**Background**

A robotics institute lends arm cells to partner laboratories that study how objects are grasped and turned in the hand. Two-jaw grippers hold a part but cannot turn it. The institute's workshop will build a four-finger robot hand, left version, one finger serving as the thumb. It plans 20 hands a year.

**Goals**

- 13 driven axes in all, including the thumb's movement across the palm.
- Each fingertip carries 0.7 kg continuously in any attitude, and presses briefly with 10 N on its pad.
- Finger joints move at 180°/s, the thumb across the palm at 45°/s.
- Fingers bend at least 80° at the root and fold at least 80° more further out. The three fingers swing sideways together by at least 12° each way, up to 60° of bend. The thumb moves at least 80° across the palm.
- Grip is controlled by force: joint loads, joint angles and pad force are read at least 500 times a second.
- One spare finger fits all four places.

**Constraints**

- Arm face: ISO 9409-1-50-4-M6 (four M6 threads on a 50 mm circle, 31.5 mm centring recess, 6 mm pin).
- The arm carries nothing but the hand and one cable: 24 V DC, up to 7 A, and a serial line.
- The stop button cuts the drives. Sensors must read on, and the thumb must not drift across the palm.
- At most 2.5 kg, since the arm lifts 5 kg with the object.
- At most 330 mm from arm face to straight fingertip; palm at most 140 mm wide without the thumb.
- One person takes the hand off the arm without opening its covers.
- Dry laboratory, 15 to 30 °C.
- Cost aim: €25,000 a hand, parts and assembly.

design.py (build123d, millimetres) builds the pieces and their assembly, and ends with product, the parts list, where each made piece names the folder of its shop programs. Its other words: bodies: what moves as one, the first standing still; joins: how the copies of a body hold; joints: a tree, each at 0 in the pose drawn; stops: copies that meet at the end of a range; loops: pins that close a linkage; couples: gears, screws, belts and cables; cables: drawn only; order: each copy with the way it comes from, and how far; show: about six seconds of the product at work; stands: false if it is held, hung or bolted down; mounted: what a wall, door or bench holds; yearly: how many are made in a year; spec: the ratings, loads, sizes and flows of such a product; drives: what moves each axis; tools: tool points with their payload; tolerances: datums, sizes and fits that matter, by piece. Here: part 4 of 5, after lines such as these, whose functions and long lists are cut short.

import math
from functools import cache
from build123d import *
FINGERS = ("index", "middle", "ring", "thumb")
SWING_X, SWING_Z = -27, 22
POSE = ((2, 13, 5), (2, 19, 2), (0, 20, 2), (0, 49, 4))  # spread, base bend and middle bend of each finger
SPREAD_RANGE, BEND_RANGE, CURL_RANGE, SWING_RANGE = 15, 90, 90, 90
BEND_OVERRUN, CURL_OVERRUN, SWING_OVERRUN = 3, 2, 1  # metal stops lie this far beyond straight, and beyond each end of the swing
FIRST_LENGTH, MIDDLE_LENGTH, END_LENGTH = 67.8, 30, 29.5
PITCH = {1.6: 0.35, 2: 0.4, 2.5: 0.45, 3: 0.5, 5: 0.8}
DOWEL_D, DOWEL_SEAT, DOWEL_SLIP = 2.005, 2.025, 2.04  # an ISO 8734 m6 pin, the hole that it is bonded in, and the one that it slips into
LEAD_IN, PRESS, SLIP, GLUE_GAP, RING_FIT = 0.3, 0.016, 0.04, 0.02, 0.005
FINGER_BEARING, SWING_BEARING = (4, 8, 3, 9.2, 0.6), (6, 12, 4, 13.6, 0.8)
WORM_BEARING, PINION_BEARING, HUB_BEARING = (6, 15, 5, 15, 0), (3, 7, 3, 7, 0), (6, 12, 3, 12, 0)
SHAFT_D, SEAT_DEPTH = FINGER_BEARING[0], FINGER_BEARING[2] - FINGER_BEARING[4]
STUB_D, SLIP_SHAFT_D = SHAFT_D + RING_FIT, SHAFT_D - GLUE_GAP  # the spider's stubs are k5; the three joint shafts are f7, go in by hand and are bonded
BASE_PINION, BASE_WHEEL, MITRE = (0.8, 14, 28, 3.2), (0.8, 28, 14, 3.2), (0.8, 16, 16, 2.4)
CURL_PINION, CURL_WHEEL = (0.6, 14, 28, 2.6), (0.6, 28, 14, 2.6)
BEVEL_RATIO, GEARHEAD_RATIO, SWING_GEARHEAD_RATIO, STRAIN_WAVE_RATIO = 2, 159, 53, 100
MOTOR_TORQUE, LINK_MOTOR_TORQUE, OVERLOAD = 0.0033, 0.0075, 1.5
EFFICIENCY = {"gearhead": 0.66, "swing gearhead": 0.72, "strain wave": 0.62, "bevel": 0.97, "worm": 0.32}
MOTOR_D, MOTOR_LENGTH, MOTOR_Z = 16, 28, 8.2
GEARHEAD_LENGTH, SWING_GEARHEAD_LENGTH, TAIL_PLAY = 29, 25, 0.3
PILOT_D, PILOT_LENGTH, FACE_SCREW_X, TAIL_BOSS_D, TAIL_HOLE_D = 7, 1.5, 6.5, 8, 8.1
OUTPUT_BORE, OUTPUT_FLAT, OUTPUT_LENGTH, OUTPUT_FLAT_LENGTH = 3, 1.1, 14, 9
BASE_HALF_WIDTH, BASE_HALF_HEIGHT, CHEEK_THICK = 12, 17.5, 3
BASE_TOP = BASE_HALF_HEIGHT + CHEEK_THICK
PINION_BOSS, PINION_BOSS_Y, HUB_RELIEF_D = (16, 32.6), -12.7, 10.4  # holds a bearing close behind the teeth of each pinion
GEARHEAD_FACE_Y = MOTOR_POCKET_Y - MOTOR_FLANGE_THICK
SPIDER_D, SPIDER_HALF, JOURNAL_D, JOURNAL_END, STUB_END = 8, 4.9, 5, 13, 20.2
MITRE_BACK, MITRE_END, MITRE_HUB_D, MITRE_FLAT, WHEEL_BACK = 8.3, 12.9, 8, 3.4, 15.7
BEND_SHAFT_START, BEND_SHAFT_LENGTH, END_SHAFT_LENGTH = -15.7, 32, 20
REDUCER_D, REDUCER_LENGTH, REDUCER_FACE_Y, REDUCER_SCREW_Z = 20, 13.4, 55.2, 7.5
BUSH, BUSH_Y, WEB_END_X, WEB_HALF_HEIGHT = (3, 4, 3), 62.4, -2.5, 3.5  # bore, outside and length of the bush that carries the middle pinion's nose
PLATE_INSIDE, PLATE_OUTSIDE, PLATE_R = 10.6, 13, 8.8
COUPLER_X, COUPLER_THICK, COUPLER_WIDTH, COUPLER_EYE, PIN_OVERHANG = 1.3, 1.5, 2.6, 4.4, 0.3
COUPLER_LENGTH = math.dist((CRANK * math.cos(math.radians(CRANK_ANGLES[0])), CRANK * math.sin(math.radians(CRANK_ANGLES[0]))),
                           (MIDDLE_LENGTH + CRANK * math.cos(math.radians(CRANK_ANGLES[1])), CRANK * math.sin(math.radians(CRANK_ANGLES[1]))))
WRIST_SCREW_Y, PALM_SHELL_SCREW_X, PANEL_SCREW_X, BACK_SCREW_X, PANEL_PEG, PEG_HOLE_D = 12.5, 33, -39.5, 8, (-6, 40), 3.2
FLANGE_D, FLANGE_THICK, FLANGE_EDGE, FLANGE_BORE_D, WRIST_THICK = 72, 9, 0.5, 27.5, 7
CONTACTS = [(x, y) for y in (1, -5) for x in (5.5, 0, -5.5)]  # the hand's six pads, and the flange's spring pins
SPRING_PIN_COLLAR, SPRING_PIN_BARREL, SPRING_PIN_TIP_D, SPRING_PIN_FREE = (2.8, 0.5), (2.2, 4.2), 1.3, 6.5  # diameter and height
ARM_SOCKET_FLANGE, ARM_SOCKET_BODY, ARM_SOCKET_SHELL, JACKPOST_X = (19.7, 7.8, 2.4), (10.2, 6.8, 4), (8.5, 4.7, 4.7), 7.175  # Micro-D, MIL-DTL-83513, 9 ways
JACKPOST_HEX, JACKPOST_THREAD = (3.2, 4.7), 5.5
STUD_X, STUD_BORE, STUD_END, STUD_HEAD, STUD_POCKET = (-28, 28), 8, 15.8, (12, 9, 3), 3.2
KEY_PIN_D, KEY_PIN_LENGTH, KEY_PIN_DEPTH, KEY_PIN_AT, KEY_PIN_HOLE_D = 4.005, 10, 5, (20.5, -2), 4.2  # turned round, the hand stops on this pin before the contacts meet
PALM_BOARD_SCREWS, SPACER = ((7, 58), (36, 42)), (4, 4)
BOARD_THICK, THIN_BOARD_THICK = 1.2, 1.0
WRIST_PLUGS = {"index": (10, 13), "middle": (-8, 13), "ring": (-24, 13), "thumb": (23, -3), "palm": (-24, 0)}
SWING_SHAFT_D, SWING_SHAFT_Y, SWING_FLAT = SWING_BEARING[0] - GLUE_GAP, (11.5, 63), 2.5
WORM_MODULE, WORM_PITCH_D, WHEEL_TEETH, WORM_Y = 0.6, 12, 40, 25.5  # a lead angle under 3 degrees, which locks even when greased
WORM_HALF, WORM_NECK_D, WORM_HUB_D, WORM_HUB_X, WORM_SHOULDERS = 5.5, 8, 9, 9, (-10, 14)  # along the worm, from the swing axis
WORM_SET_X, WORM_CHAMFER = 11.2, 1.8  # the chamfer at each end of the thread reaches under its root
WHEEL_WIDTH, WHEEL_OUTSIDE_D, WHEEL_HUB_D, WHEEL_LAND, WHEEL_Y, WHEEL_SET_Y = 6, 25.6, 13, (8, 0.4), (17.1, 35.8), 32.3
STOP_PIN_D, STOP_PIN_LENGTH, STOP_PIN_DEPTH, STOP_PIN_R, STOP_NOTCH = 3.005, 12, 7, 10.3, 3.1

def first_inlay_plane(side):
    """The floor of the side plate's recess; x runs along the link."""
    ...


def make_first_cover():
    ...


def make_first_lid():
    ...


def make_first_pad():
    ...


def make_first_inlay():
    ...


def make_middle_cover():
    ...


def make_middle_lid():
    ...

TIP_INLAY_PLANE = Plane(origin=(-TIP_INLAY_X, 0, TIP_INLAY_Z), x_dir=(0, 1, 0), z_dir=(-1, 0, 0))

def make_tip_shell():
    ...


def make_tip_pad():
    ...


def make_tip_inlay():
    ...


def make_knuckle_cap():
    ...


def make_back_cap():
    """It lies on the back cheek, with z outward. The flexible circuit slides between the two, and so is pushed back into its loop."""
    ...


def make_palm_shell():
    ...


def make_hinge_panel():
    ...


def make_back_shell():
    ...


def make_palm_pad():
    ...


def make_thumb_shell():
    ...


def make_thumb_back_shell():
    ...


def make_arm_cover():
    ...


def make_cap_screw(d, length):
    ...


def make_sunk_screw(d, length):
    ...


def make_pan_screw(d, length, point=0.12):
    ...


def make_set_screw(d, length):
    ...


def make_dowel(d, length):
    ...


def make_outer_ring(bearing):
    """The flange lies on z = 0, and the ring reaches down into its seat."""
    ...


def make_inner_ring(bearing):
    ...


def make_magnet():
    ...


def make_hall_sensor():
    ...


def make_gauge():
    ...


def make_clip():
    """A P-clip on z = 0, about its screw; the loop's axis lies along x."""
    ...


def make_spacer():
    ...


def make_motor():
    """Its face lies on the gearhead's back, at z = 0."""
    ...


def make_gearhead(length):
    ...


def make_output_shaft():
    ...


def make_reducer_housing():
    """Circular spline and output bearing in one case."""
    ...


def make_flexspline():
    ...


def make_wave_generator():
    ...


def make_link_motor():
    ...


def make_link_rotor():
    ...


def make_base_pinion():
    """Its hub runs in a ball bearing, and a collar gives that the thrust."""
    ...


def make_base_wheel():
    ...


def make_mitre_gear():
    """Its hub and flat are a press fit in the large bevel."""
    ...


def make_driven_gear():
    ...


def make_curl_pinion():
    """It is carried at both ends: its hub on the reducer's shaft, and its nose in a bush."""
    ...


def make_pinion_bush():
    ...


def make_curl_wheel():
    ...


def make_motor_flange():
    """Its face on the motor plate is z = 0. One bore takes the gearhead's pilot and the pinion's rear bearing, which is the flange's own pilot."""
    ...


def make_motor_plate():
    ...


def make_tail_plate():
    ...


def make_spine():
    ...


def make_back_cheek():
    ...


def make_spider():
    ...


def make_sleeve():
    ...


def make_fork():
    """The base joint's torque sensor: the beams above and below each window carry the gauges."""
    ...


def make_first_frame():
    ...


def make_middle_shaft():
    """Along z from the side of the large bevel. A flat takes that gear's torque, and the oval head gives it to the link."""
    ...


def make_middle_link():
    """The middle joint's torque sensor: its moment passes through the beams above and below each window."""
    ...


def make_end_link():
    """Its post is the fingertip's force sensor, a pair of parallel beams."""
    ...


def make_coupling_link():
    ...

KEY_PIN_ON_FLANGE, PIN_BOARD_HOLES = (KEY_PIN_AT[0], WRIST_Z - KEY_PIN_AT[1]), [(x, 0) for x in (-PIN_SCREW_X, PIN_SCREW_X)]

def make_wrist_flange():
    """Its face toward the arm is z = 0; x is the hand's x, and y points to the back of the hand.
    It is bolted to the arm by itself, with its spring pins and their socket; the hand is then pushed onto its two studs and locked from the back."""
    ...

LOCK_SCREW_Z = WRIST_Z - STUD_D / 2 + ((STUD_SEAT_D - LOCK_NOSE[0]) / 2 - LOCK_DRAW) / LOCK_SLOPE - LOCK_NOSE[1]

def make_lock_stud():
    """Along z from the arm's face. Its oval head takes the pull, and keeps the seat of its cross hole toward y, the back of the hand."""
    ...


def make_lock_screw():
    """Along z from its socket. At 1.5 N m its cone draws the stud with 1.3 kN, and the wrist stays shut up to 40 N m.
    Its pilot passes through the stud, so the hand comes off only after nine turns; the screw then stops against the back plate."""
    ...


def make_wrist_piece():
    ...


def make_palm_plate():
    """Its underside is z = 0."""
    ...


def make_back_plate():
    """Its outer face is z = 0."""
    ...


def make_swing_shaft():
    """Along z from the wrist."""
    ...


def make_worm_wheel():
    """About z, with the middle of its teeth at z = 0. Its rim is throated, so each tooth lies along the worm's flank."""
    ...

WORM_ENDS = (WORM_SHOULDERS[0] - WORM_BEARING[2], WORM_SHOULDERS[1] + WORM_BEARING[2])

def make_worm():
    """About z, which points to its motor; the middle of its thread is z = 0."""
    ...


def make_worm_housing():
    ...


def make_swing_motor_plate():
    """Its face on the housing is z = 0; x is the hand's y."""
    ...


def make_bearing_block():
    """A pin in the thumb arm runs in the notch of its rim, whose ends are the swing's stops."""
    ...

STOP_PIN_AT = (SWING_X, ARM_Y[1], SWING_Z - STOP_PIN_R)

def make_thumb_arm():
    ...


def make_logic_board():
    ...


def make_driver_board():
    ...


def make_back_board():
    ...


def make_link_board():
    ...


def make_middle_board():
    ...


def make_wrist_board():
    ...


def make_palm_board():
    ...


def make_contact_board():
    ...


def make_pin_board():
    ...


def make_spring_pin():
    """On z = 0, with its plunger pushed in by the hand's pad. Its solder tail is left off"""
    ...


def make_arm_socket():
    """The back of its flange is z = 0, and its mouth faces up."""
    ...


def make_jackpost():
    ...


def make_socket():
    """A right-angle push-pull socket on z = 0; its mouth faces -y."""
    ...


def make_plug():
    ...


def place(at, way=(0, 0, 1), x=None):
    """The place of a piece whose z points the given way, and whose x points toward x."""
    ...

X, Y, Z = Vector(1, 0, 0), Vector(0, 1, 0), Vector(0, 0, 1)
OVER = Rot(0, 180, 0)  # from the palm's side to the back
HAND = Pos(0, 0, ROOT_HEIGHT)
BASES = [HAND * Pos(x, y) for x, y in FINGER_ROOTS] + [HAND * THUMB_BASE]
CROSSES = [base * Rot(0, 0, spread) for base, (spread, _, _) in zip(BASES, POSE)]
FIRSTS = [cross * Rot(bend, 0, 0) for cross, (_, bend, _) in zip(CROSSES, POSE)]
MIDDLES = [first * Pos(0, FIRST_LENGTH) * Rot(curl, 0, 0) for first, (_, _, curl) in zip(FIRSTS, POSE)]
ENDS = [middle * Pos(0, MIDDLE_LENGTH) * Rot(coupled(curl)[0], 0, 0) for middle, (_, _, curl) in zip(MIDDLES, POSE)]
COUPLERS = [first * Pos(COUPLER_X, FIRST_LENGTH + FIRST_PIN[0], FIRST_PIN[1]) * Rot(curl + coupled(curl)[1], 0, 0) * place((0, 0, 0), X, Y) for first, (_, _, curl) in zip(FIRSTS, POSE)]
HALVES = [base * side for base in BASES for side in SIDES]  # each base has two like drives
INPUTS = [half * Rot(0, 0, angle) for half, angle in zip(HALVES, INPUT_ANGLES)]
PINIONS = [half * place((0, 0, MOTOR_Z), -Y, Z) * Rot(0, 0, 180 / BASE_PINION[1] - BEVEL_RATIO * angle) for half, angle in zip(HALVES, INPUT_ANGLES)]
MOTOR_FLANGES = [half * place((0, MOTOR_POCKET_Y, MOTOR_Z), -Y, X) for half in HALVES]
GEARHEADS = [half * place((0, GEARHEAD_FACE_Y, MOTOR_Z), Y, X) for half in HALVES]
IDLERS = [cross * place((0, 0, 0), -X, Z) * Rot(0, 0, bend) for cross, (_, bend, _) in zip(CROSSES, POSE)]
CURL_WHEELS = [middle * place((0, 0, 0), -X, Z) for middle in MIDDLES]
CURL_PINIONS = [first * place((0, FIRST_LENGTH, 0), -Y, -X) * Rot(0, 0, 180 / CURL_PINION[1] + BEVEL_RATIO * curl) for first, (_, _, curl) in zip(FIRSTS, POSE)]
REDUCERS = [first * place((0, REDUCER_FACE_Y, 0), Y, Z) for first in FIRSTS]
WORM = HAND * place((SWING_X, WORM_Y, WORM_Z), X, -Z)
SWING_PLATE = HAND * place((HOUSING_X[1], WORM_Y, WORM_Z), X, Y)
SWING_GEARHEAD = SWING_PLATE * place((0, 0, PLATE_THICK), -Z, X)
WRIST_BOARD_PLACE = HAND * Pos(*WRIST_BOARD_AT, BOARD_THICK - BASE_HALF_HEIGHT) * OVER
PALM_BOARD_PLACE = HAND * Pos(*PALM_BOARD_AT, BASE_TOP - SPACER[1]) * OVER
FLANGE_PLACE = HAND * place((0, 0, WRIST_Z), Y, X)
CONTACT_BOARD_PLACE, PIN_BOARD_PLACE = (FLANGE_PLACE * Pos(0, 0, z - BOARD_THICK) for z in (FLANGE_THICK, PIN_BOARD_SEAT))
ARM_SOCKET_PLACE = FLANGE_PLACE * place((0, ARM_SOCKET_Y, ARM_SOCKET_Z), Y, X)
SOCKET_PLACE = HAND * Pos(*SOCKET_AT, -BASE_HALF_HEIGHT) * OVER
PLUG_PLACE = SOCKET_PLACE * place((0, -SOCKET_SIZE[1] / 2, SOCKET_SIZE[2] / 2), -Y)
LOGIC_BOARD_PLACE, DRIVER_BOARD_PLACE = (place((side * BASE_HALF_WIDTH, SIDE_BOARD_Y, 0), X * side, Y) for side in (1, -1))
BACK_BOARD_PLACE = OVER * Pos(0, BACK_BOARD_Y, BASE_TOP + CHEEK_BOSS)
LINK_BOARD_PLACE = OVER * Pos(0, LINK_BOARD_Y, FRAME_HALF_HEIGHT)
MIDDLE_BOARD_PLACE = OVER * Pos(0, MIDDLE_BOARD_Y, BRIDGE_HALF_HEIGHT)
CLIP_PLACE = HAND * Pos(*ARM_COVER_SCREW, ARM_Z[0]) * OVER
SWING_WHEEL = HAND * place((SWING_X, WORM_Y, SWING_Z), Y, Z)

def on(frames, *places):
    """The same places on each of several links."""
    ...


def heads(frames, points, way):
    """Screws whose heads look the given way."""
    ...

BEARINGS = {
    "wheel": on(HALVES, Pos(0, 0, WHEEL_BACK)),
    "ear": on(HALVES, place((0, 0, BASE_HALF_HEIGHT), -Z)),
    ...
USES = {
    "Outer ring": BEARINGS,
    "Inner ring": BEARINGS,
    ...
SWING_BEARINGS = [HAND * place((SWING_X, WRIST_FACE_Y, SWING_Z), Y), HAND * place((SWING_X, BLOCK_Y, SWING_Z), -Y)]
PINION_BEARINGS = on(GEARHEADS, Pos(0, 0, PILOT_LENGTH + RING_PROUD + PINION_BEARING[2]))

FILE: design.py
HUB_BEARINGS = on(GEARHEADS, Pos(0, 0, PINION_BOSS_Y - GEARHEAD_FACE_Y))
WORM_BEARINGS = [WORM * Pos(0, 0, WORM_SHOULDERS[0]), WORM * Pos(0, 0, WORM_ENDS[1])]


def copies(piece, places):
    return [p * piece for p in (sum(places.values(), []) if isinstance(places, dict) else places)]


if __name__ == "__main__":
    assembly = Compound(children=[
        HAND * make_wrist_piece(),  # Wrist piece-1
        FLANGE_PLACE * make_wrist_flange(),  # Wrist flange-1
        *copies(make_lock_stud(), on([FLANGE_PLACE], *[Pos(x, 0) for x in STUD_X])),  # Lock stud
        *copies(make_lock_screw(), on([HAND], *[Pos(x, WRIST_SCREW_Y, LOCK_SCREW_Z) for x in STUD_X])),  # Lock screw
        FLANGE_PLACE * Pos(*KEY_PIN_ON_FLANGE, FLANGE_THICK - KEY_PIN_DEPTH) * make_dowel(KEY_PIN_D, KEY_PIN_LENGTH),  # Key pin-1
        PIN_BOARD_PLACE * make_pin_board(),  # Pin board-1
        *copies(make_spring_pin(), on([PIN_BOARD_PLACE], *[Pos(x, y, BOARD_THICK) for x, y in CONTACTS])),  # Spring pin
        ARM_SOCKET_PLACE * make_arm_socket(),  # Arm socket-1
        *copies(make_jackpost(), on([ARM_SOCKET_PLACE], *[Pos(x, 0, ARM_SOCKET_FLANGE[2]) for x in (-JACKPOST_X, JACKPOST_X)])),  # Jackpost
        HAND * Pos(0, 0, BASE_TOP) * make_palm_plate(),  # Palm plate-1
        HAND * Pos(0, 0, -BASE_TOP) * make_back_plate(),  # Back plate-1
        WRIST_BOARD_PLACE * make_wrist_board(),  # Wrist board-1
        PALM_BOARD_PLACE * make_palm_board(),  # Palm board-1
        CONTACT_BOARD_PLACE * make_contact_board(),  # Contact board-1
        SOCKET_PLACE * make_socket(),  # Round socket-1
        PLUG_PLACE * make_plug(),  # Round plug-1
        *copies(make_spacer(), heads([HAND], [(x, y, BASE_TOP) for x, y in PALM_BOARD_SCREWS], -Z)),  # Spacer
        HAND * make_palm_shell(),  # Palm shell-1
        HAND * make_hinge_panel(),  # Hinge panel-1
        HAND * make_back_shell(),  # Back shell-1
        HAND * make_palm_pad(),  # Palm pad-1
        HAND * make_worm_housing(),  # Worm housing-1
        SWING_PLATE * make_swing_motor_plate(),  # Swing motor plate-1
        SWING_GEARHEAD * make_gearhead(SWING_GEARHEAD_LENGTH),  # Swing gearhead-1
        SWING_GEARHEAD * Pos(0, 0, -SWING_GEARHEAD_LENGTH) * make_motor(),  # Swing motor-1
        SWING_GEARHEAD * Rot(0, 0, -90) * make_output_shaft(),  # Swing output-1
        WORM * make_worm(),  # Worm-1
        WORM * place((GLUE_GAP / 2 - OUTPUT_FLAT - 3, 0, WORM_SET_X), -X) * make_set_screw(2, 3),  # Set screw M2x3-1
        *copies(make_outer_ring(WORM_BEARING), WORM_BEARINGS),  # Worm outer ring
        *copies(make_inner_ring(WORM_BEARING), WORM_BEARINGS),  # Worm inner ring
        SWING_WHEEL * make_worm_wheel(),  # Worm wheel-1
        HAND * place((SWING_X, SWING_SHAFT_Y[0], SWING_Z), Y, Z) * make_swing_shaft(),  # Swing shaft-1
        *copies(make_outer_ring(SWING_BEARING), SWING_BEARINGS),  # Swing outer ring
        *copies(make_inner_ring(SWING_BEARING), SWING_BEARINGS),  # Swing inner ring
        HAND * make_bearing_block(),  # Bearing block-1
        HAND * make_thumb_arm(),  # Thumb arm-1
        HAND * place(STOP_PIN_AT, Y) * Pos(0, 0, -STOP_PIN_DEPTH) * make_dowel(STOP_PIN_D, STOP_PIN_LENGTH),  # Stop pin-1
        CLIP_PLACE * make_clip(),  # Cable clip-1
        HAND * make_arm_cover(),  # Arm cover-1
        HAND * make_thumb_shell(),  # Thumb shell-1
        HAND * make_thumb_back_shell(),  # Thumb back shell-1
        *copies(make_motor_plate(), BASES),  # Motor plate
        *copies(make_tail_plate(), BASES),  # Tail plate
        *copies(make_spine(), on(BASES, Pos(0, 0, BASE_HALF_HEIGHT))),  # Spine
        *copies(make_back_cheek(), on(BASES, OVER * Pos(0, 0, BASE_HALF_HEIGHT))),  # Back cheek
        *copies(make_motor_flange(), MOTOR_FLANGES),  # Motor flange
        *copies(make_gearhead(GEARHEAD_LENGTH), GEARHEADS),  # Gearhead
        *copies(make_motor(), on(GEARHEADS, Pos(0, 0, -GEARHEAD_LENGTH))),  # Base motor
        *copies(make_output_shaft(), on(PINIONS, place((0, 0, -GEARHEAD_FACE_Y), -Z, X))),  # Gearhead output
        *copies(make_outer_ring(PINION_BEARING), PINION_BEARINGS),  # Pinion outer ring
        *copies(make_inner_ring(PINION_BEARING), PINION_BEARINGS),  # Pinion inner ring
        *copies(make_outer_ring(HUB_BEARING), HUB_BEARINGS),  # Hub outer ring
        *copies(make_inner_ring(HUB_BEARING), HUB_BEARINGS),  # Hub inner ring
        *copies(make_base_pinion(), PINIONS),  # Base pinion
        *copies(make_base_wheel(), on(INPUTS, Pos(0, 0, MOTOR_Z))),  # Base bevel wheel
        *copies(make_mitre_gear(), USES["Mitre gear"]),  # Mitre gear
        *copies(make_driven_gear(), on(FIRSTS, place((0, 0, 0), X, Z))),  # Driven mitre gear
        *copies(make_spider(), CROSSES),  # Spider
        *copies(make_sleeve(), on(CROSSES, place((-SPIDER_D / 2, 0, 0), -X))),  # Idler sleeve
        *copies(make_dowel(SLIP_SHAFT_D, BEND_SHAFT_LENGTH), on(CROSSES, place((BEND_SHAFT_START, 0, 0), X))),  # Bend shaft
        *copies(make_logic_board(), on(BASES, LOGIC_BOARD_PLACE)),  # Logic board
        *copies(make_driver_board(), on(BASES, DRIVER_BOARD_PLACE)),  # Driver board
        *copies(make_back_board(), on(BASES, BACK_BOARD_PLACE)),  # Back board
        *copies(make_knuckle_cap(), BASES),  # Knuckle cap
        *copies(make_back_cap(), on(BASES, OVER)),  # Back cap
        *copies(make_fork(), FIRSTS),  # Torque fork
        *copies(make_first_frame(), FIRSTS),  # First link frame
        *copies(make_link_motor(), REDUCERS),  # Link motor
        *copies(make_link_rotor(), REDUCERS),  # Link rotor
        *copies(make_reducer_housing(), REDUCERS),  # Circular spline
        *copies(make_wave_generator(), REDUCERS),  # Wave generator
        *copies(make_flexspline(), on(CURL_PINIONS, place((0, 0, FIRST_LENGTH - REDUCER_FACE_Y), -Z, X))),  # Flexspline
        *copies(make_curl_pinion(), CURL_PINIONS),  # Middle pinion
        *copies(make_pinion_bush(), heads(FIRSTS, [(0, BUSH_Y, 0)], Y)),  # Pinion bush
        *copies(make_curl_wheel(), CURL_WHEELS),  # Middle bevel wheel
        *copies(make_link_board(), on(FIRSTS, LINK_BOARD_PLACE)),  # Link board
        *copies(make_first_cover(), FIRSTS),  # First cover
        *copies(make_first_lid(), FIRSTS),  # First lid
        *copies(make_first_pad(), FIRSTS),  # First pad
        *copies(make_first_inlay(), on(FIRSTS, *[first_inlay_plane(side).location for side in (-1, 1)])),  # First side plate
        *copies(make_middle_shaft(), on(MIDDLES, place((-PLATE_OUTSIDE, 0, 0), X, Z))),  # Middle shaft
        *copies(make_middle_link(), MIDDLES),  # Middle link
        *copies(make_middle_board(), on(MIDDLES, MIDDLE_BOARD_PLACE)),  # Middle board
        *copies(make_middle_cover(), MIDDLES),  # Middle cover
        *copies(make_middle_lid(), MIDDLES),  # Middle lid
        *copies(make_coupling_link(), COUPLERS),  # Coupling link
        *copies(make_dowel(SLIP_SHAFT_D, END_SHAFT_LENGTH), on(ENDS, place((-END_SHAFT_LENGTH / 2, 0, 0), X))),  # End shaft
        *copies(make_end_link(), ENDS),  # End link
        *copies(make_tip_shell(), ENDS),  # Tip shell
        *copies(make_tip_pad(), ENDS),  # Tip pad
        *copies(make_tip_inlay(), on(ENDS, TIP_INLAY_PLANE.location)),  # Tip side plate
        *copies(make_outer_ring(FINGER_BEARING), BEARINGS),  # Outer ring
        *copies(make_inner_ring(FINGER_BEARING), BEARINGS),  # Inner ring
        *copies(make_magnet(), USES["Ring magnet"]),  # Ring magnet
        *copies(make_hall_sensor(), USES["Hall sensor"]),  # Hall sensor
        *copies(make_gauge(), USES["Strain gauge"]),  # Strain gauge
        *copies(make_dowel(DOWEL_D, 6), USES["Dowel 2x6"]),  # Dowel 2x6
        *copies(make_dowel(DOWEL_D, 8), USES["Dowel 2x8"]),  # Dowel 2x8
        *copies(make_cap_screw(1.6, 4), USES["Cap screw M1.6x4"]),  # Cap screw M1.6x4
        *copies(make_cap_screw(1.6, 6), USES["Cap screw M1.6x6"]),  # Cap screw M1.6x6
        *copies(make_pan_screw(2, 4), USES["Pan screw M2x4"]),  # Pan screw M2x4
        *copies(make_cap_screw(2, 6), USES["Cap screw M2x6"]),  # Cap screw M2x6
        *copies(make_cap_screw(2, 8), USES["Cap screw M2x8"]),  # Cap screw M2x8
        *copies(make_sunk_screw(2, 6), USES["Sunk screw M2x6"]),  # Sunk screw M2x6
        *copies(make_sunk_screw(2.5, 6), USES["Sunk screw M2.5x6"]),  # Sunk screw M2.5x6
        *copies(make_sunk_screw(2.5, 8), USES["Sunk screw M2.5x8"]),  # Sunk screw M2.5x8
        *copies(make_cap_screw(2.5, 8), USES["Cap screw M2.5x8"]),  # Cap screw M2.5x8
        *copies(make_pan_screw(2.2, 9.5, 0.8), USES["Tapping screw"]),  # Tapping screw
        *copies(make_set_screw(3, 4), USES["Set screw M3x4"]),  # Set screw M3x4
    ])


# The product


def used(piece, use, k=None):
    """The names of a standard part's copies in one use: all of them, or those of finger k."""
    uses = list(USES[piece])
    first, count = sum(len(USES[piece][u]) for u in uses[:uses.index(use)]), len(USES[piece][use])
    names = [f"{piece}-{first + i + 1}" for i in range(count)]
    return names if k is None else names[k * count // len(FINGERS):(k + 1) * count // len(FINGERS)]


def point(frame, at=(0, 0, 0)):
    return [round(v, 3) for v in (frame * Pos(*at)).position]


def toward(frame, way):
    return [round(v, 6) for v in (frame * Pos(*way)).position - frame.position]


def put(names, frame=None, way=None, travel=30):
    names = [names] if isinstance(names, str) else list(names)
    return {"put": names} if frame is None else {"put": names, "from": toward(frame, way), "travel": travel}


def put_by(names, frame, *moves):
    return {"put": list(names), "path": [toward(frame, move) for move in moves]}


def group(name, steps):
    return {"group": name, "steps": steps}


def hinge(name, on_body, moves, frame, way, at=(0, 0, 0), limits=None):
    return {"name": name, "type": "hinge", "on": on_body, "moves": moves, "at": point(frame, at), "axis": toward(frame, way), **({"range": limits} if limits else {})}


def made(name, material, finish):
    return {name: {"folder": name.lower().replace(" ", "_"), "material": material, "finish": finish}}


def bought(name, title, finish, material="steel", **more):
    return {name: {"bought": title, "finish": finish, "material": material, **more}}


def rating(torque, speed):
    return {"rated": round(torque, 2), "peak": round(OVERLOAD * torque, 2), "speed": speed}


def face_threads(d, spacing, depth):
    return [{"male": False, "d": d, "pitch": PITCH[d], "from": [x, 0, 0], "to": [x, 0, -depth]} for x in (-spacing, spacing)]


PAYLOAD, TIP_FORCE = 0.7, 10  # kg that a fingertip carries for good, and N that it presses with
IVORY, BLUE, ALLOY = "#e6e4d4 paint", "#2a2e66 rubber", "aluminium 7075-T6"
BASE_DRIVE, SWING_DRIVE = (f"brushless gear motor 16 mm, 24 V 11 W, {1000 * MOTOR_TORQUE:g} mN m, Hall sensors and winding thermistor, planetary gearbox {ratio}:1" for ratio in (GEARHEAD_RATIO, SWING_GEARHEAD_RATIO))
LINK_DRIVE = f"flat brushless motor 20 mm, 24 V 5 W, {1000 * LINK_MOTOR_TORQUE:g} mN m, Hall sensors and winding thermistor, with strain wave reducer size 5, {STRAIN_WAVE_RATIO}:1"
BASE_TORQUE = 2 * MOTOR_TORQUE * GEARHEAD_RATIO * EFFICIENCY["gearhead"] * BEVEL_RATIO * EFFICIENCY["bevel"] ** 2  # both motors together, on spread or on bend
CURL_TORQUE = LINK_MOTOR_TORQUE * STRAIN_WAVE_RATIO * EFFICIENCY["strain wave"] * BEVEL_RATIO * EFFICIENCY["bevel"]  # two thirds for the middle joint, one for the end joint
SWING_TORQUE = MOTOR_TORQUE * SWING_GEARHEAD_RATIO * EFFICIENCY["swing gearhead"] * WHEEL_TEETH * EFFICIENCY["worm"]
pieces = {}

for name in ("Wrist piece", "Palm plate", "Back plate", "Worm housing", "Swing motor plate", "Bearing block", "Thumb arm", "Motor plate", "Motor flange", "Tail plate", "Spine", "Back cheek", "Torque fork", "First link frame"):
    pieces |= made(name, ALLOY, "aluminium")
for name in ("Palm shell", "Hinge panel", "Back shell", "Arm cover", "Thumb shell", "Thumb back shell", "Knuckle cap", "Back cap", "First cover", "First lid", "Middle cover", "Middle lid", "Tip shell"):
    pieces |= made(name, "PA12", IVORY)
for name in ("Palm pad", "First pad", "Tip pad"):
    pieces |= made(name, "rubber NBR", BLUE)
for name in ("Wrist board", "Palm board", "Contact board", "Pin board", "Logic board", "Driver board", "Back board", "Link board", "Middle board"):
    pieces |= made(name, "FR4", "#1d7a45 plastic")
for name in ("Wrist flange", "Swing shaft"):
    pieces |= made(name, "stainless steel 303", "stainless steel")
for name in ("Spider", "Middle shaft", "Lock stud", "Lock screw"):
    pieces |= made(name, "stainless steel 420", "stainless steel")
for name in ("First side plate", "Tip side plate"):
    pieces |= made(name, "aluminium 5052-H32", "aluminium")
for name in ("Coupling link", "Idler sleeve", "Pinion bush"):
    pieces |= made(name, "phosphor bronze", "bronze")
pieces |= made("Middle link", ALLOY, IVORY) | made("End link", ALLOY, IVORY) | made("Worm", "case-hardening steel 16MnCr5", "steel")
pieces |= bought("Worm wheel", f"throated worm wheel, module {WORM_MODULE}, {WHEEL_TEETH} teeth, phosphor bronze", "bronze", "phosphor bronze",
                 threads=[{"male": False, "d": 3, "pitch": PITCH[3], "from": [WHEEL_HUB_D / 2, 0, round(WHEEL_SET_Y - WORM_Y, 2)], "to": [SWING_FLAT, 0, round(WHEEL_SET_Y - WORM_Y, 2)]}])
for name, gear in (("Base pinion", BASE_PINION), ("Base bevel wheel", BASE_WHEEL), ("Mitre gear", MITRE), ("Middle pinion", CURL_PINION), ("Middle bevel wheel", CURL_WHEEL), ("Driven mitre gear", MITRE)):
    pieces |= bought(name, f"bevel gear, module {gear[0]}, {gear[1]} teeth, case-hardened steel" + ", notched hub" * name.startswith("Driven"), "steel")
for names, title in ((("Outer ring", "Inner ring"), "flanged ball bearing MF84ZZ 4x8x3, with shims"), (("Swing outer ring", "Swing inner ring"), "flanged ball bearing MF126ZZ 6x12x4, with shims"),
                     (("Worm outer ring", "Worm inner ring"), "ball bearing 696ZZ 6x15x5"), (("Pinion outer ring", "Pinion inner ring"), "ball bearing 683ZZ 3x7x3"),
                     (("Hub outer ring", "Hub inner ring"), "open ball bearing MR126 6x12x3")):
    for name in names:
        pieces |= bought(name, title, "steel")
for motor, gearhead, output, title, grams in (("Base motor", "Gearhead", "Gearhead output", BASE_DRIVE, 27), ("Swing motor", "Swing gearhead", "Swing output", SWING_DRIVE, 23)):
    pieces |= bought(motor, title, "black paint", grams=31) | bought(gearhead, title, "blackened steel", grams=grams, threads=face_threads(2, FACE_SCREW_X, 4.5)) | bought(output, title, "steel", grams=1)
pieces |= bought("Link motor", LINK_DRIVE, "black paint", grams=15) | bought("Link rotor", LINK_DRIVE, "steel", grams=7) | bought("Wave generator", LINK_DRIVE, "steel", grams=2)
pieces |= bought("Flexspline", LINK_DRIVE, "steel", grams=2) | bought("Circular spline", LINK_DRIVE, "steel", grams=14, threads=face_threads(1.6, REDUCER_SCREW_Z, 3.2))
pieces |= bought("Ring magnet", "ring magnet 16x10x1, magnetised across", "nickel", grams=0.9) | bought("Hall sensor", "Hall angle sensor, potted, 4 mm, 3.3 V", "black plastic", "plastic", grams=0.1)
pieces |= bought("Strain gauge", "foil strain gauge bridge 350 ohm", "#c8811e plastic", "plastic", grams=0.01) | bought("Spacer", "spacer sleeve 4 x 2.2 x 4", "brass", "brass")
pieces |= bought("Cable clip", "nylon P-clip for a cable of 2.7 mm", "black plastic", "plastic", grams=0.1)
pieces |= bought("Round socket", "push-pull circular socket, 4 pins, right angle, 2 A", "chrome", "brass", grams=5) | bought("Round plug", "push-pull circular plug, 4 pins, 2 A", "chrome", "brass", grams=6)
pieces |= bought("Spring pin", f"spring contact pin, gold, 8 A, solder tail, free height {SPRING_PIN_FREE}, stroke 1.8", "gold", "brass", grams=0.15)
pieces |= bought("Arm socket", "Micro-D connector MIL-DTL-83513, 9 pins, 3 A, with leads", "nickel", "aluminium", grams=2)
pieces |= bought("Jackpost", "Micro-D jackpost M2", "stainless steel", threads=[{"male": True, "d": 2, "pitch": PITCH[2], "from": [0, 0, 0], "to": [0, 0, -JACKPOST_THREAD]}])
for name, length in (("Bend shaft", BEND_SHAFT_LENGTH), ("End shaft", END_SHAFT_LENGTH)):
    pieces |= bought(name, f"hardened and ground shaft, {SHAFT_D} f7 x {length}", "steel")
for name, size in (("Stop pin", f"3 m6 x {STOP_PIN_LENGTH}"), ("Key pin", f"4 m6 x {KEY_PIN_LENGTH}"), ("Dowel 2x6", "2 m6 x 6"), ("Dowel 2x8", "2 m6 x 8")):
    pieces |= bought(name, f"hardened dowel pin ISO 8734, {size}", "steel")
pieces |= {name: {"bought": title, "finish": "stainless steel" if "M1.6" in title else "steel"} for name, title in {
    "Tapping screw": "TAPPING 2.2x9.5", "Set screw M2x3": "ISO4026 M2x3", "Set screw M3x4": "ISO4026 M3x4", "Pan screw M2x4": "ISO7045 M2x4",
    **{name: "ISO4762 " + name.split()[-1] for name in USES if name.startswith("Cap")}, **{name: "ISO10642 " + name.split()[-1] for name in USES if name.startswith("Sunk")}}.items()}

SWING_AXIS = HAND * Pos(SWING_X, WORM_Y, SWING_Z)
bodies = {"palm": ["Wrist piece-1"],
          "thumb base": ["Thumb arm-1", "Arm cover-1", "Thumb shell-1", "Thumb back shell-1", "Worm wheel-1", "Swing shaft-1", "Swing inner ring-1", "Swing inner ring-2", *used("Set screw M3x4", "swing"),
                         *used("Sunk screw M2.5x8", "foot"), *used("Pan screw M2x4", "thumb shell"), *used("Tapping screw", "thumb"), *used("Cap screw M2x6", "arm cover"),
                         "Cable clip-1", *used("Pan screw M2x4", "clip"), "Stop pin-1", *used("Ring magnet", "swing")],
          "worm": ["Worm-1", "Swing output-1", "Set screw M2x3-1", "Worm inner ring-1", "Worm inner ring-2"]}
joints = [hinge("thumb swing", "palm", "thumb base", SWING_AXIS, Y, limits=[-SWING_OVERRUN, SWING_RANGE + SWING_OVERRUN]), hinge("worm", "palm", "worm", WORM, Z)]
stops = [{"joint": "thumb swing", "at": angle, "between": ["Stop pin-1", "Bearing block-1"]} for angle in joints[0]["range"]]
couples = [{"follows": "worm", "drive": "thumb swing", "ratio": WHEEL_TEETH, "between": ["Worm-1", "Worm wheel-1"]}]
drives = [{"joint": "thumb swing", "by": ["Swing motor-1", "Swing output-1"], **rating(SWING_TORQUE, 45)}]
# Every screw in metal is set with threadlocker. Between metals, "glue" is a retaining compound that lets go when heated. Gears and journals are greased.
joins = [["Palm pad-1", "Palm shell-1", "glue"], ["Round socket-1", "Wrist board-1", "solder"], ["Round plug-1", "Round socket-1", "press"], ["Swing outer ring-1", "Wrist piece-1", "press"], ["Swing outer ring-2", "Bearing block-1", "press"]]
joins += [[f"{ring}-{n}", seat_of, how] for n in (1, 2) for ring, seat_of, how in (("Swing inner ring", "Swing shaft-1", "glue"), ("Worm inner ring", "Worm-1", "glue"), ("Worm outer ring", "Worm housing-1", "glue"))]
joins += [[name, seat_of, "glue"] for piece, use, seat_of in (("Dowel 2x6", "housing", "Worm housing-1"), ("Dowel 2x6", "palm plate", "Wrist piece-1"), ("Dowel 2x6", "block", "Bearing block-1"),
                                                              ("Ring magnet", "swing", "Worm wheel-1"), ("Hall sensor", "swing", "Wrist piece-1")) for name in used(piece, use)]
SPRING_PINS = [f"Spring pin-{n + 1}" for n in range(len(CONTACTS))]
joins += [["Stop pin-1", "Thumb arm-1", "glue"], *[[name, "Wrist flange-1", "glue"] for name in ("Lock stud-1", "Lock stud-2", "Key pin-1")], *[[name, "Pin board-1", "solder"] for name in SPRING_PINS]]
loops, tools, modules = [], [], []

for k, finger in enumerate(FINGERS):
    base, cross, first, middle, end = BASES[k], CROSSES[k], FIRSTS[k], MIDDLES[k], ENDS[k]
    spread, bend, curl = POSE[k]
    one = lambda piece: f"{piece}-{k + 1}"
    two = lambda piece: [f"{piece}-{2 * k + i}" for i in (1, 2)]
    own = lambda piece, use: used(piece, use, k)
    rings = lambda use, i=0: [own("Outer ring", use)[i], own("Inner ring", use)[i]]
    carrier = "thumb base" if finger == "thumb" else "palm"
    idler, small = own("Mitre gear", "idler")[0], "Cap screw M1.6x4"

    bodies[carrier] += [*map(one, ("Motor plate", "Tail plate", "Spine", "Back cheek", "Logic board", "Driver board", "Back board", "Knuckle cap", "Back cap")), *two("Motor flange"), *two("Gearhead"), *two("Base motor"), *two("Pinion outer ring"), *two("Hub outer ring"),
                        *own("Outer ring", "ear"), *own("Hall sensor", "input"), *own("Dowel 2x6", "mount"), *own(small, "cap"), *own("Pan screw M2x4", "side board"), *own("Pan screw M2x4", "back board"),
                        *[n for use in ("gearhead", "spine", "cheek") for n in own("Sunk screw M2x6", use)], *own("Cap screw M1.6x6", "motor flange"), *own("Cap screw M1.6x6", "back cap")]
    bodies[f"{finger} cross"] = [*map(one, ("Spider", "Idler sleeve", "Bend shaft")), *[n for use in ("wheel", "ear", "fork idle", "fork drive") for n in own("Inner ring", use)]]
    bodies[f"{finger} first link"] = [*map(one, ("Torque fork", "Driven mitre gear", "First link frame", "Pinion bush", "Link motor", "Circular spline", "Link board", "First cover", "First lid", "First pad")), *two("First side plate"),
                                      *[n for use in ("fork idle", "fork drive", "lug") for n in own("Outer ring", use)], *own("Hall sensor", "curl"), *own("Strain gauge", "fork"), *own("Dowel 2x6", "drive"), *own("Dowel 2x6", "fork"),
                                      *own("Dowel 2x8", "first"), *[n for use in ("reducer", "side", "link board") for n in own(small, use)], *own("Cap screw M1.6x6", "lid"), *own("Cap screw M2x8", "fork")]
    bodies[f"{finger} middle link"] = [*map(one, ("Middle link", "Middle shaft", "Middle bevel wheel", "Middle board", "Middle cover", "Middle lid")), *own("Inner ring", "lug"), *own("Outer ring", "nose"),
                                       *own("Ring magnet", "curl"), *own("Strain gauge", "middle"), *own(small, "middle cover"), *own(small, "middle lid")]
    bodies[f"{finger} end link"] = [*map(one, ("End link", "End shaft", "Tip shell", "Tip pad", "Tip side plate")), *own("Inner ring", "nose"), *own("Dowel 2x8", "end"), *own("Strain gauge", "tip"), *own("Cap screw M2x6", "tip")]
    bodies |= {f"{finger} idler": [idler], f"{finger} coupler": [one("Coupling link")], f"{finger} pinion": [one("Middle pinion"), one("Flexspline")], f"{finger} rotor": [one("Link rotor"), one("Wave generator")]}

    # The controller keeps the fingers off each other, and narrows the spread to nothing between 75 and 90 degrees of bend; the ranges are those of each axis alone
    joints += [hinge(f"{finger} spread", carrier, f"{finger} cross", base, Z, limits=[-SPREAD_RANGE - spread, SPREAD_RANGE - spread]),
               hinge(f"{finger} bend", f"{finger} cross", f"{finger} first link", cross, X, limits=[-BEND_OVERRUN - bend, BEND_RANGE - bend]),
               hinge(f"{finger} curl", f"{finger} first link", f"{finger} middle link", middle, X, limits=[-CURL_OVERRUN - curl, CURL_RANGE - curl]),
               hinge(f"{finger} tip", f"{finger} middle link", f"{finger} end link", end, X),
               hinge(f"{finger} coupler", f"{finger} first link", f"{finger} coupler", COUPLERS[k], Z),
               hinge(f"{finger} idler", f"{finger} cross", f"{finger} idler", IDLERS[k], Z, (0, 0, MITRE_BACK)),
               hinge(f"{finger} pinion", f"{finger} first link", f"{finger} pinion", REDUCERS[k], -Z),
               hinge(f"{finger} rotor", f"{finger} first link", f"{finger} rotor", REDUCERS[k], -Z, (0, 0, -REDUCER_LENGTH))]
    loops += [{"between": [f"{finger} coupler", f"{finger} end link"], "at": point(COUPLERS[k], (COUPLER_LENGTH, 0, COUPLER_THICK / 2)), "axis": toward(end, X)}]
    stops += [{"joint": f"{finger} bend", "at": -BEND_OVERRUN - bend, "between": [one("Torque fork"), one("Back cheek")]},
              {"joint": f"{finger} curl", "at": -CURL_OVERRUN - curl, "between": [one("Middle link"), one("First link frame")]}]
    couples += [{"follows": f"{finger} pinion", "drive": f"{finger} curl", "ratio": BEVEL_RATIO, "between": [one("Middle pinion"), one("Middle bevel wheel")]},
                {"follows": f"{finger} rotor", "drive": f"{finger} pinion", "ratio": -STRAIN_WAVE_RATIO, "between": [one("Wave generator"), one("Flexspline")], "unit": True}]
    gear_steps, ear_steps, motor_steps = [], [], []
    for i, side in enumerate(("palm", "back")):
        half, wheel, mitre, pinion, output = HALVES[2 * k + i], two("Base bevel wheel")[i], own("Mitre gear", "input")[i], two("Base pinion")[i], two("Gearhead output")[i]
        magnet, sensor, ear = own("Ring magnet", "input")[i], own("Hall sensor", "input")[i], one(("Spine", "Back cheek")[i])
        bodies |= {f"{finger} {side} input": [mitre], f"{finger} {side} wheel": [wheel, magnet, own("Outer ring", "wheel")[i]], f"{finger} {side} pinion": [pinion, output, two("Pinion inner ring")[i], two("Hub inner ring")[i]]}
        joints += [hinge(f"{finger} {side} input", f"{finger} cross", f"{finger} {side} input", half, Z, (0, 0, MITRE_BACK)),
                   hinge(f"{finger} {side} wheel", carrier, f"{finger} {side} wheel", half, Z, (0, 0, MITRE_END)),
                   hinge(f"{finger} {side} pinion", carrier, f"{finger} {side} pinion", GEARHEADS[2 * k + i], -Z)]
        # The mitre gear is pressed into the large bevel and keyed by its flat, so the two have no play. As they turn against both spider and base, they are listed as two bodies and a pin
        loops += [{"between": [f"{finger} {side} wheel", f"{finger} {side} input"], "at": point(USES["Mitre gear"]["input"][2 * k + i], (MITRE_FLAT, 0, MITRE_END - 2)), "axis": toward(half, Z)}]
        couples += [{"follows": f"{finger} {side} input", "drive": f"{finger} bend", "ratio": -1, "between": [mitre, one("Driven mitre gear")]},
                    {"follows": f"{finger} {side} pinion", "drive": f"{finger} {side} wheel", "ratio": -BEVEL_RATIO, "between": [pinion, wheel]}]
        # Both motors work on both axes, through the differential; each is listed under one of them
        drives += [{"joint": f"{finger} {('bend', 'spread')[i]}", "by": [two("Base motor")[i], output], **rating(BASE_TORQUE, 180), "with": f"{finger} {('spread', 'bend')[i]}"}]
        # The motor's shaft slides into its pinion and drives it by the flat, so a motor is changed with the gears left in place
        joins += [[magnet, wheel, "glue"], [two("Pinion inner ring")[i], output, "glue"], [two("Pinion outer ring")[i], two("Motor flange")[i], "glue"],
                  [two("Hub inner ring")[i], pinion, "glue"], [two("Hub outer ring")[i], one("Motor plate"), "press"],
                  [sensor, ear, "glue"], [own("Outer ring", "wheel")[i], wheel, "glue"], [own("Outer ring", "ear")[i], ear, "glue"],
                  [own("Inner ring", "wheel")[i], one("Spider"), "press"], [own("Inner ring", "ear")[i], one("Spider"), "press"],
                  [own("Outer ring", "lug")[i], one("First link frame"), "glue"], [own("Inner ring", "lug")[i], one("Middle shaft"), "glue"],
                  [own("Outer ring", "nose")[i], one("Middle link"), "glue"], [own("Inner ring", "nose")[i], one("End shaft"), "glue"],
                  [own("Dowel 2x6", "mount")[i], one("Spine"), "glue"], [own("Dowel 2x6", "drive")[i], one("Torque fork"), "glue"], [own("Dowel 2x6", "drive")[i], one("Driven mitre gear"), "glue"],
                  [own("Dowel 2x6", "fork")[i], one("First link frame"), "glue"], [two("First side plate")[i], one("First cover"), "glue"]]
        gear_steps += [group(f"{finger} {side} input", [put(wheel), put(mitre, half, -Z), put(rings("wheel", i), half, Z), put(magnet, half, Z)]), put(f"@{finger} {side} input", half, Z)]
        ear_steps += [group(f"{finger} {side} ear", [put(ear), put(rings("ear", i), half, -Z), put(sensor, half, Z), *[put(own("Dowel 2x6", "mount"), half, Z)] * (i == 0)]), put(f"@{finger} {side} ear", half, Z)]
        motor_steps += [group(f"{finger} {side} motor", [
            put(two("Motor flange")[i]), put([two("Gearhead")[i], two("Base motor")[i], output], base, -Y), put(own("Sunk screw M2x6", "gearhead")[2 * i:2 * i + 2], base, Y),
            put([two("Pinion outer ring")[i], two("Pinion inner ring")[i]], base, Y)]), put(f"@{finger} {side} motor", base, -Y, 75)]
    couples += [{"follows": f"{finger} idler", "drive": f"{finger} palm input", "ratio": -1, "between": [idler, own("Mitre gear", "input")[0]]}]
    drives += [{"joint": f"{finger} curl", "by": [one("Link motor"), one("Link rotor")], **rating(CURL_TORQUE, 180)}]
    tools += [{"on": one("Tip pad"), "at": point(end, (0, END_LENGTH, 0)), "payload_kg": PAYLOAD}]
    joins += [[own(ring, use)[0], one(seat_of), "glue"] for use in ("fork idle", "fork drive") for ring, seat_of in (("Outer ring", "Torque fork"), ("Inner ring", "Bend shaft"))]
    joins += [[gauge, one("Torque fork"), "glue"] for gauge in own("Strain gauge", "fork")]
    joins += [[one(a), one(b), how] for a, b, how in (("Bend shaft", "Spider", "glue"), ("Idler sleeve", "Bend shaft", "glue"), ("Middle pinion", "Flexspline", "glue"), ("Middle shaft", "Middle link", "glue"), ("Middle bevel wheel", "Middle shaft", "glue"),
                                                      ("Pinion bush", "First link frame", "glue"), ("Middle board", "Middle link", "glue"), ("End shaft", "End link", "glue"),
                                                      ("First pad", "First cover", "glue"), ("Tip pad", "Tip shell", "glue"), ("Tip side plate", "Tip shell", "glue"))]
    joins += [[own(a, use)[0], one(b), how] for a, use, b, how in (("Dowel 2x8", "first", "First link frame", "glue"), ("Dowel 2x8", "end", "End link", "glue"), ("Ring magnet", "curl", "Middle bevel wheel", "glue"),
                                                                  ("Hall sensor", "curl", "First link frame", "glue"), ("Strain gauge", "middle", "Middle link", "glue"), ("Strain gauge", "tip", "End link", "glue"))]

    links = group(f"{finger} links", [
        put(one("First link frame")), put(one("Pinion bush"), first, Y), put(own("Dowel 2x6", "fork"), first, -Y),
        group(f"{finger} link drive", [put(map(one, ("Circular spline", "Flexspline", "Wave generator", "Link rotor", "Link motor"))), put(one("Middle pinion"), first, Y)]), put(f"@{finger} link drive", first, -Y, 50),
        put(own(small, "reducer"), first, Y), put(rings("lug", 0), first, -X), put(rings("lug", 1), first, X), put(own("Hall sensor", "curl"), first, -X),
        group(f"{finger} middle wheel", [put(one("Middle bevel wheel")), put(own("Ring magnet", "curl"), first, -X)]), put(f"@{finger} middle wheel", first, Y),
        put(one("Coupling link"), first, Y), put(own("Dowel 2x8", "first"), first, X), put(one("End link"), end, Y), put(own("Dowel 2x8", "end"), first, X), put(own("Strain gauge", "tip"), end, -Z),
        group(f"{finger} middle", [put(one("Middle link")), put_by(rings("nose", 0), middle, X * 5, Y * 20), put_by(rings("nose", 1), middle, X * -5, Y * 20), put(own("Strain gauge", "middle"), middle, -Z)]),
        put(f"@{finger} middle", middle, Z), put([one("Middle shaft"), one("End shaft")], first, X, 40), put(one("Middle board"), middle, -Z),
        group(f"{finger} fork", [put(one("Torque fork")), put_by(rings("fork idle"), first, X * 6, Y * -20), put(own("Strain gauge", "fork")[:2], first, -Z), put(own("Strain gauge", "fork")[2:], first, Z)]),
        put(f"@{finger} fork", first, -Y),
        put(own("Cap screw M2x8", "fork"), first, -Y, 45), put(one("Link board"), first, -Z), put(own(small, "link board"), first, -Z)])
    modules += [group(finger, [
        put(one("Motor plate")), *[put([two("Hub outer ring")[i], two("Hub inner ring")[i]], base, Y) for i in (0, 1)], put(two("Base pinion"), base, Y),
        group(f"{finger} spider", [put(one("Spider")), *gear_steps]), put(f"@{finger} spider", base, Y), *ear_steps, put(own("Sunk screw M2x6", "spine")[:2], base, Z), put(own("Sunk screw M2x6", "cheek"), base, -Z),
        *motor_steps, put(own("Cap screw M1.6x6", "motor flange"), base, -Y, 70), put(one("Tail plate"), base, -Y), put(own("Sunk screw M2x6", "spine")[2:], base, Z),
        put(one("Knuckle cap"), base, Z), put(own(small, "cap"), base, Z),
        put(one("Logic board"), base, X), put(own("Pan screw M2x4", "side board")[:2], base, X), put(one("Driver board"), base, -X), put(own("Pan screw M2x4", "side board")[2:], base, -X),
        put(one("Back board"), base, -Z), put(own("Pan screw M2x4", "back board"), base, -Z),
        put(one("Idler sleeve"), cross, -X), put(idler, cross, -X), put(one("Driven mitre gear"), cross, X), links, put(f"@{finger} links", first, Y, 45),
        put(rings("fork drive"), first, X), put(one("Bend shaft"), first, X, 45), put(own("Dowel 2x6", "drive"), first, X), put(one("Back cap"), base, -Z), put(own("Cap screw M1.6x6", "back cap"), base, -Z),
        put(one("First cover"), first, Z, 60), put(own(small, "side")[:2], first, -X), put(own(small, "side")[2:], first, X), put(one("First lid"), first, -Z), put(own("Cap screw M1.6x6", "lid"), first, -Z),
        {"put": [one("Middle cover")], "path": [toward(middle, Z * 8), toward(middle, (0, 8, 20))]}, put(own(small, "middle cover"), middle, Z), put(one("Middle lid"), middle, -Z), put(own(small, "middle lid"), middle, -Z),
        put(one("Tip shell"), end, Y, 45), put(own("Cap screw M2x6", "tip"), end, -Z), put(one("First pad"), first, Z), put(one("Tip pad"), end, (0, 0.5, 0.866)),
        put([two("First side plate")[0], one("Tip side plate")], first, -X), put(two("First side plate")[1], first, X)])]

order = [
    put("Wrist piece-1"), put(["Swing outer ring-1", "Swing inner ring-1"], HAND, Y), put(used("Hall sensor", "swing"), HAND, Y), put(used("Dowel 2x6", "palm plate"), HAND, Z),
    group("swing drive", [
        put("Swing motor plate-1"), put(["Swing gearhead-1", "Swing motor-1", "Swing output-1"], HAND, X), put(used("Sunk screw M2x6", "swing gearhead"), HAND, -X),
        group("worm", [put("Worm-1"), put(["Worm outer ring-1", "Worm inner ring-1"], HAND, -X), put(["Worm outer ring-2", "Worm inner ring-2"], HAND, X)]), put("@worm", HAND, -X),
        put("Set screw M2x3-1", HAND, Z), put("Worm housing-1", HAND, -X, 45), put(used("Cap screw M2x6", "swing plate"), HAND, X, 70), put(used("Dowel 2x6", "housing"), HAND, -Y)]),
    put("@swing drive", HAND, Y), put(used("Cap screw M2.5x8", "housing"), HAND, -Y),
    group("palm plate", [
        put("Palm plate-1"), group("block", [put("Bearing block-1"), put(["Swing outer ring-2", "Swing inner ring-2"], HAND, -Y), put(used("Dowel 2x6", "block"), HAND, Z)]),
        put("@block", HAND, -Z), put(used("Sunk screw M2.5x8", "block"), HAND, Z),
        put(["Spacer-1", "Spacer-2"], HAND, -Z), put("Palm board-1", HAND, -Z), put(used("Cap screw M2x8", "palm board"), HAND, -Z)]),
    put("@palm plate", HAND, Z), put(used("Sunk screw M2.5x8", "palm plate"), HAND, Z),
    *[step for k in range(3) for step in (modules[k], put_by([f"@{FINGERS[k]}"], HAND, Z * -4, Y * 220))], put(used("Sunk screw M2.5x6", "mount"), HAND, Z),
    group("worm wheel", [put("Worm wheel-1"), put(used("Ring magnet", "swing"), HAND, -Y)]), put("@worm wheel", HAND, Z),
    group("thumb on its arm", [
        modules[3], put("@thumb"), put("Thumb arm-1", BASES[3], Z), put(used("Sunk screw M2.5x8", "foot"), BASES[3], Z, 45), put("Stop pin-1", HAND, Y),
        put("Cable clip-1", HAND, -Z), put(used("Pan screw M2x4", "clip"), HAND, -Z), put("Thumb back shell-1", HAND, -Z, 45), put("Thumb shell-1", HAND, Z, 45),
        put(used("Pan screw M2x4", "thumb shell")[0], HAND, Z), put([used("Pan screw M2x4", "thumb shell")[1], *used("Tapping screw", "thumb")], HAND, -Z)]),
    put("@thumb on its arm", HAND, -X, 80), put("Swing shaft-1", HAND, -Y, 70), put(used("Set screw M3x4", "swing"), HAND, Z), put("Arm cover-1", HAND, Z), put(used("Cap screw M2x6", "arm cover"), HAND, Z),
    put("Contact board-1", HAND, -Y), put(used("Pan screw M2x4", "contact board"), HAND, -Y),
    group("flange", [
        put("Wrist flange-1"), put(["Lock stud-1", "Lock stud-2"], HAND, -Y), put("Key pin-1", HAND, Y), group("pin board", [put("Pin board-1"), put(SPRING_PINS, HAND, Y)]), put("@pin board", HAND, -Y),
        put(used("Pan screw M2x4", "pin board"), HAND, -Y), put("Arm socket-1", HAND, -Z), put(["Jackpost-1", "Jackpost-2"], HAND, -Z)]),
    put("@flange", HAND, -Y), put(["Lock screw-1", "Lock screw-2"], HAND, -Z),
    group("back plate", [put("Wrist board-1"), put("Round socket-1", HAND, -Z), put("Round plug-1", HAND, -Y), put("Back plate-1", HAND, -Z), put(used("Pan screw M2x4", "wrist board"), HAND, Z)]),
    put("@back plate", HAND, -Z), put([*used("Sunk screw M2x6", "back plate"), *used("Sunk screw M2.5x8", "back plate")], HAND, -Z),
    put("Back shell-1", HAND, -Z, 45), put(used("Cap screw M2x8", "back shell"), HAND, -Z), put("Palm shell-1", HAND, Z, 60),
    put([*used("Pan screw M2x4", "palm shell"), *used("Cap screw M2x6", "palm shell"), *used("Tapping screw", "pillar")], HAND, Z, 45),
    put("Hinge panel-1", HAND, Z, 60), put(used("Cap screw M2x6", "panel"), HAND, Z), put("Palm pad-1", HAND, Z)]

# Supply: the arm's cable brings two fused 24 V rails and the data line to the flange's socket (motor rail and ground on three 3 A pins each).
#   The socket's leads end on the pin board, whose six 8 A spring pins are pushed in 1.2 by the pads of the contact board.
#   Motor rail, 24 V, 3.6 A with all drives at their rating and 5.4 A at their peak: two leads to the wrist board's terminal, then a 6.3 A fuse. The cell's stop button opens this rail.
#     Each harness has a fuse of its own there (fingers 2 A, on two 1 A contacts; palm 1 A), and so has each ribbon on the logic board (drivers 1.5 A, link 0.75 A).
#   Logic rail, 24 V, 0.4 A: the round plug, then a 1 A fuse. A converter on the wrist board makes 5 V, 2.4 A, and a regulator on each logic board 3.3 V, 0.6 A.
#     The palm board and each link board make their own 3.3 V, 0.5 A, through a diode from either the motor rail or 5 V, so every sensor reads on after a stop.
# Base motors, limited to 0.7 A, and their Hall sensors: two STSPIN830 bridges (1.5 A) on the driver board, by the motors' flat tails.
# Link motor, limited to 0.5 A, and its Hall sensors: one STSPIN830 on the link board, by its flat tail through frame and board; the amber flexible circuit feeds that board.
# Swing motor, limited to 0.7 A, and its Hall sensors: one STSPIN830 on the palm board, by its flat tail.
# Each motor's tail also carries a thermistor in its winding, to the converter of its logic, link or palm board. The controller lowers the duty from 100 C and opens the bridge at 120 C.
# There are no brakes or slip clutches. The worm holds the thumb's swing. A finger yields to a push only by torque control, from its gauges; bent back, it lands on its metal stops.
# Angle sensors of the two large bevels: the logic board's converter. Angle sensor of the swing: the palm board's.
# Angle sensor of the middle joint, and four gauge bridges: the link board's converter. The fork's four foils make two bridges, for bend and for spread;
#   those of middle link and fingertip meet on the middle board. The patches for the foils are masked from the paint.
#   That converter samples all six channels at once, 4000 times a second; the torque loop runs at 1 kHz, in which a fingertip moves 0.4 at most.
#   The angle sensors are linear, not switches: each ring magnet is bonded with its neutral line at the sensor in mid travel.
# Data: RS-485 from the arm through the round plug to the palm board, and a second RS-485 line from there through the harnesses to the four logic boards.
# Heat leaves by the aluminium frame, the wrist flange and the open knuckles.
# Flexible circuits and ribbons are drawn by their thickness, and the leads of a sensor or a harness as one strand
AMBER, FLAT, THIN = "#d98a1c plastic", 0.3, 0.5
ROLLING = 0.1  # a circuit that crosses a joint has one layer of 18 um rolled copper, on its neutral plane
# Over the base joint, the back cap's tunnel leaves 36 of the circuit free at most. That span buckles at 0.08 N, twice the drag of the loop that it pushes.
# When the finger spreads, the circuit swings sideways in that tunnel, about the gap between the back board's bosses.
LOOP_Y, LOOP_TRAVEL, LOOP_TOP = -78.5, 17, -17.1  # the rolling loop behind the back board with the finger on its stop, its way through the whole bend, and its leg on the motor
# Over the middle joint the circuit is 2.5 wide. It arches in front of the shaft and is bonded to the bridge: 35 is free, of which a full bend takes 31, and no bend is under R4
CURL_ARCH = (((0.9, -2.7), 59), ((3.7, 1.2), 37), ((7.2, 2.6), 0), ((10.8, 0.7), -57), ((12.2, -5), -90), ((12.2, -6.6), -90), ((11, -7.9), 180))  # on the middle link: place and heading
# Over the end joint it is bonded in the end link's groove, and its slack arches between that and the bridge
FORK_LEADS = ((-9, -2), (0, -8), (9, -2))  # the gauges' leads are bonded to the fork's bridge round the back of its window, clear of the knuckle cap
# Each harness has a loop, so that it is plugged in while the back plate is held clear of the frame
HARNESS_LOOPS = {"index": (((-25, 61, 1), (0, -0.4, -1)), ((-29, 51, -8), -Y), ((-20, 47, -8), (1, 0.2, 0.2)), ((-11, 52, -4), (0.3, 1, 0))),
                 "middle": (((14, 56, 5), (0, -1, -0.3)), ((10, 40, 0), (-1, -0.3, -0.4)), ((3, 45, -5), Y), ((6, 54, -4), (0.3, 1, -0.2))),
                 "ring": (((53, 54, 5), (-0.3, -1, -0.4)), ((45, 42, -3), (-1, -0.3, -0.4)), ((37, 47, -7), (-0.6, 1, 0)), ((28, 55, -4), (-1, 0.6, 0))),
                 "thumb": (((-20, 54, 4), (1, 0.2, -0.2)), ((-6, 47, 1), -Y), ((-15, 41.5, -2), (-1, 0, -0.2))),  # this one also gives way to the swing
                 "palm": (((28, 50, 4), (0.6, 1, -0.2)), ((37, 55, 2), X), ((40, 47, 1), (-0.4, -1, 0)), ((30, 42, -3), (-1, 0, -0.4)))}


def run(body, frame, *stations):
    """The points of a cable that are fast to one body, each with the cable's heading there."""
    return [[body, point(frame, at), toward(frame, Vector(way).normalized())] for at, way in stations]


def cable(d, finish, *runs):
    return {"d": d, "finish": finish, "through": sum(runs, [])}


def harness_end(name):
    """A harness runs through its loop, and comes down into its socket on the wrist board."""
    x, y = WRIST_PLUGS[name]
    return run("palm", HAND, *HARNESS_LOOPS[name]) + run("palm", WRIST_BOARD_PLACE, ((x, y, -4.3), Z))
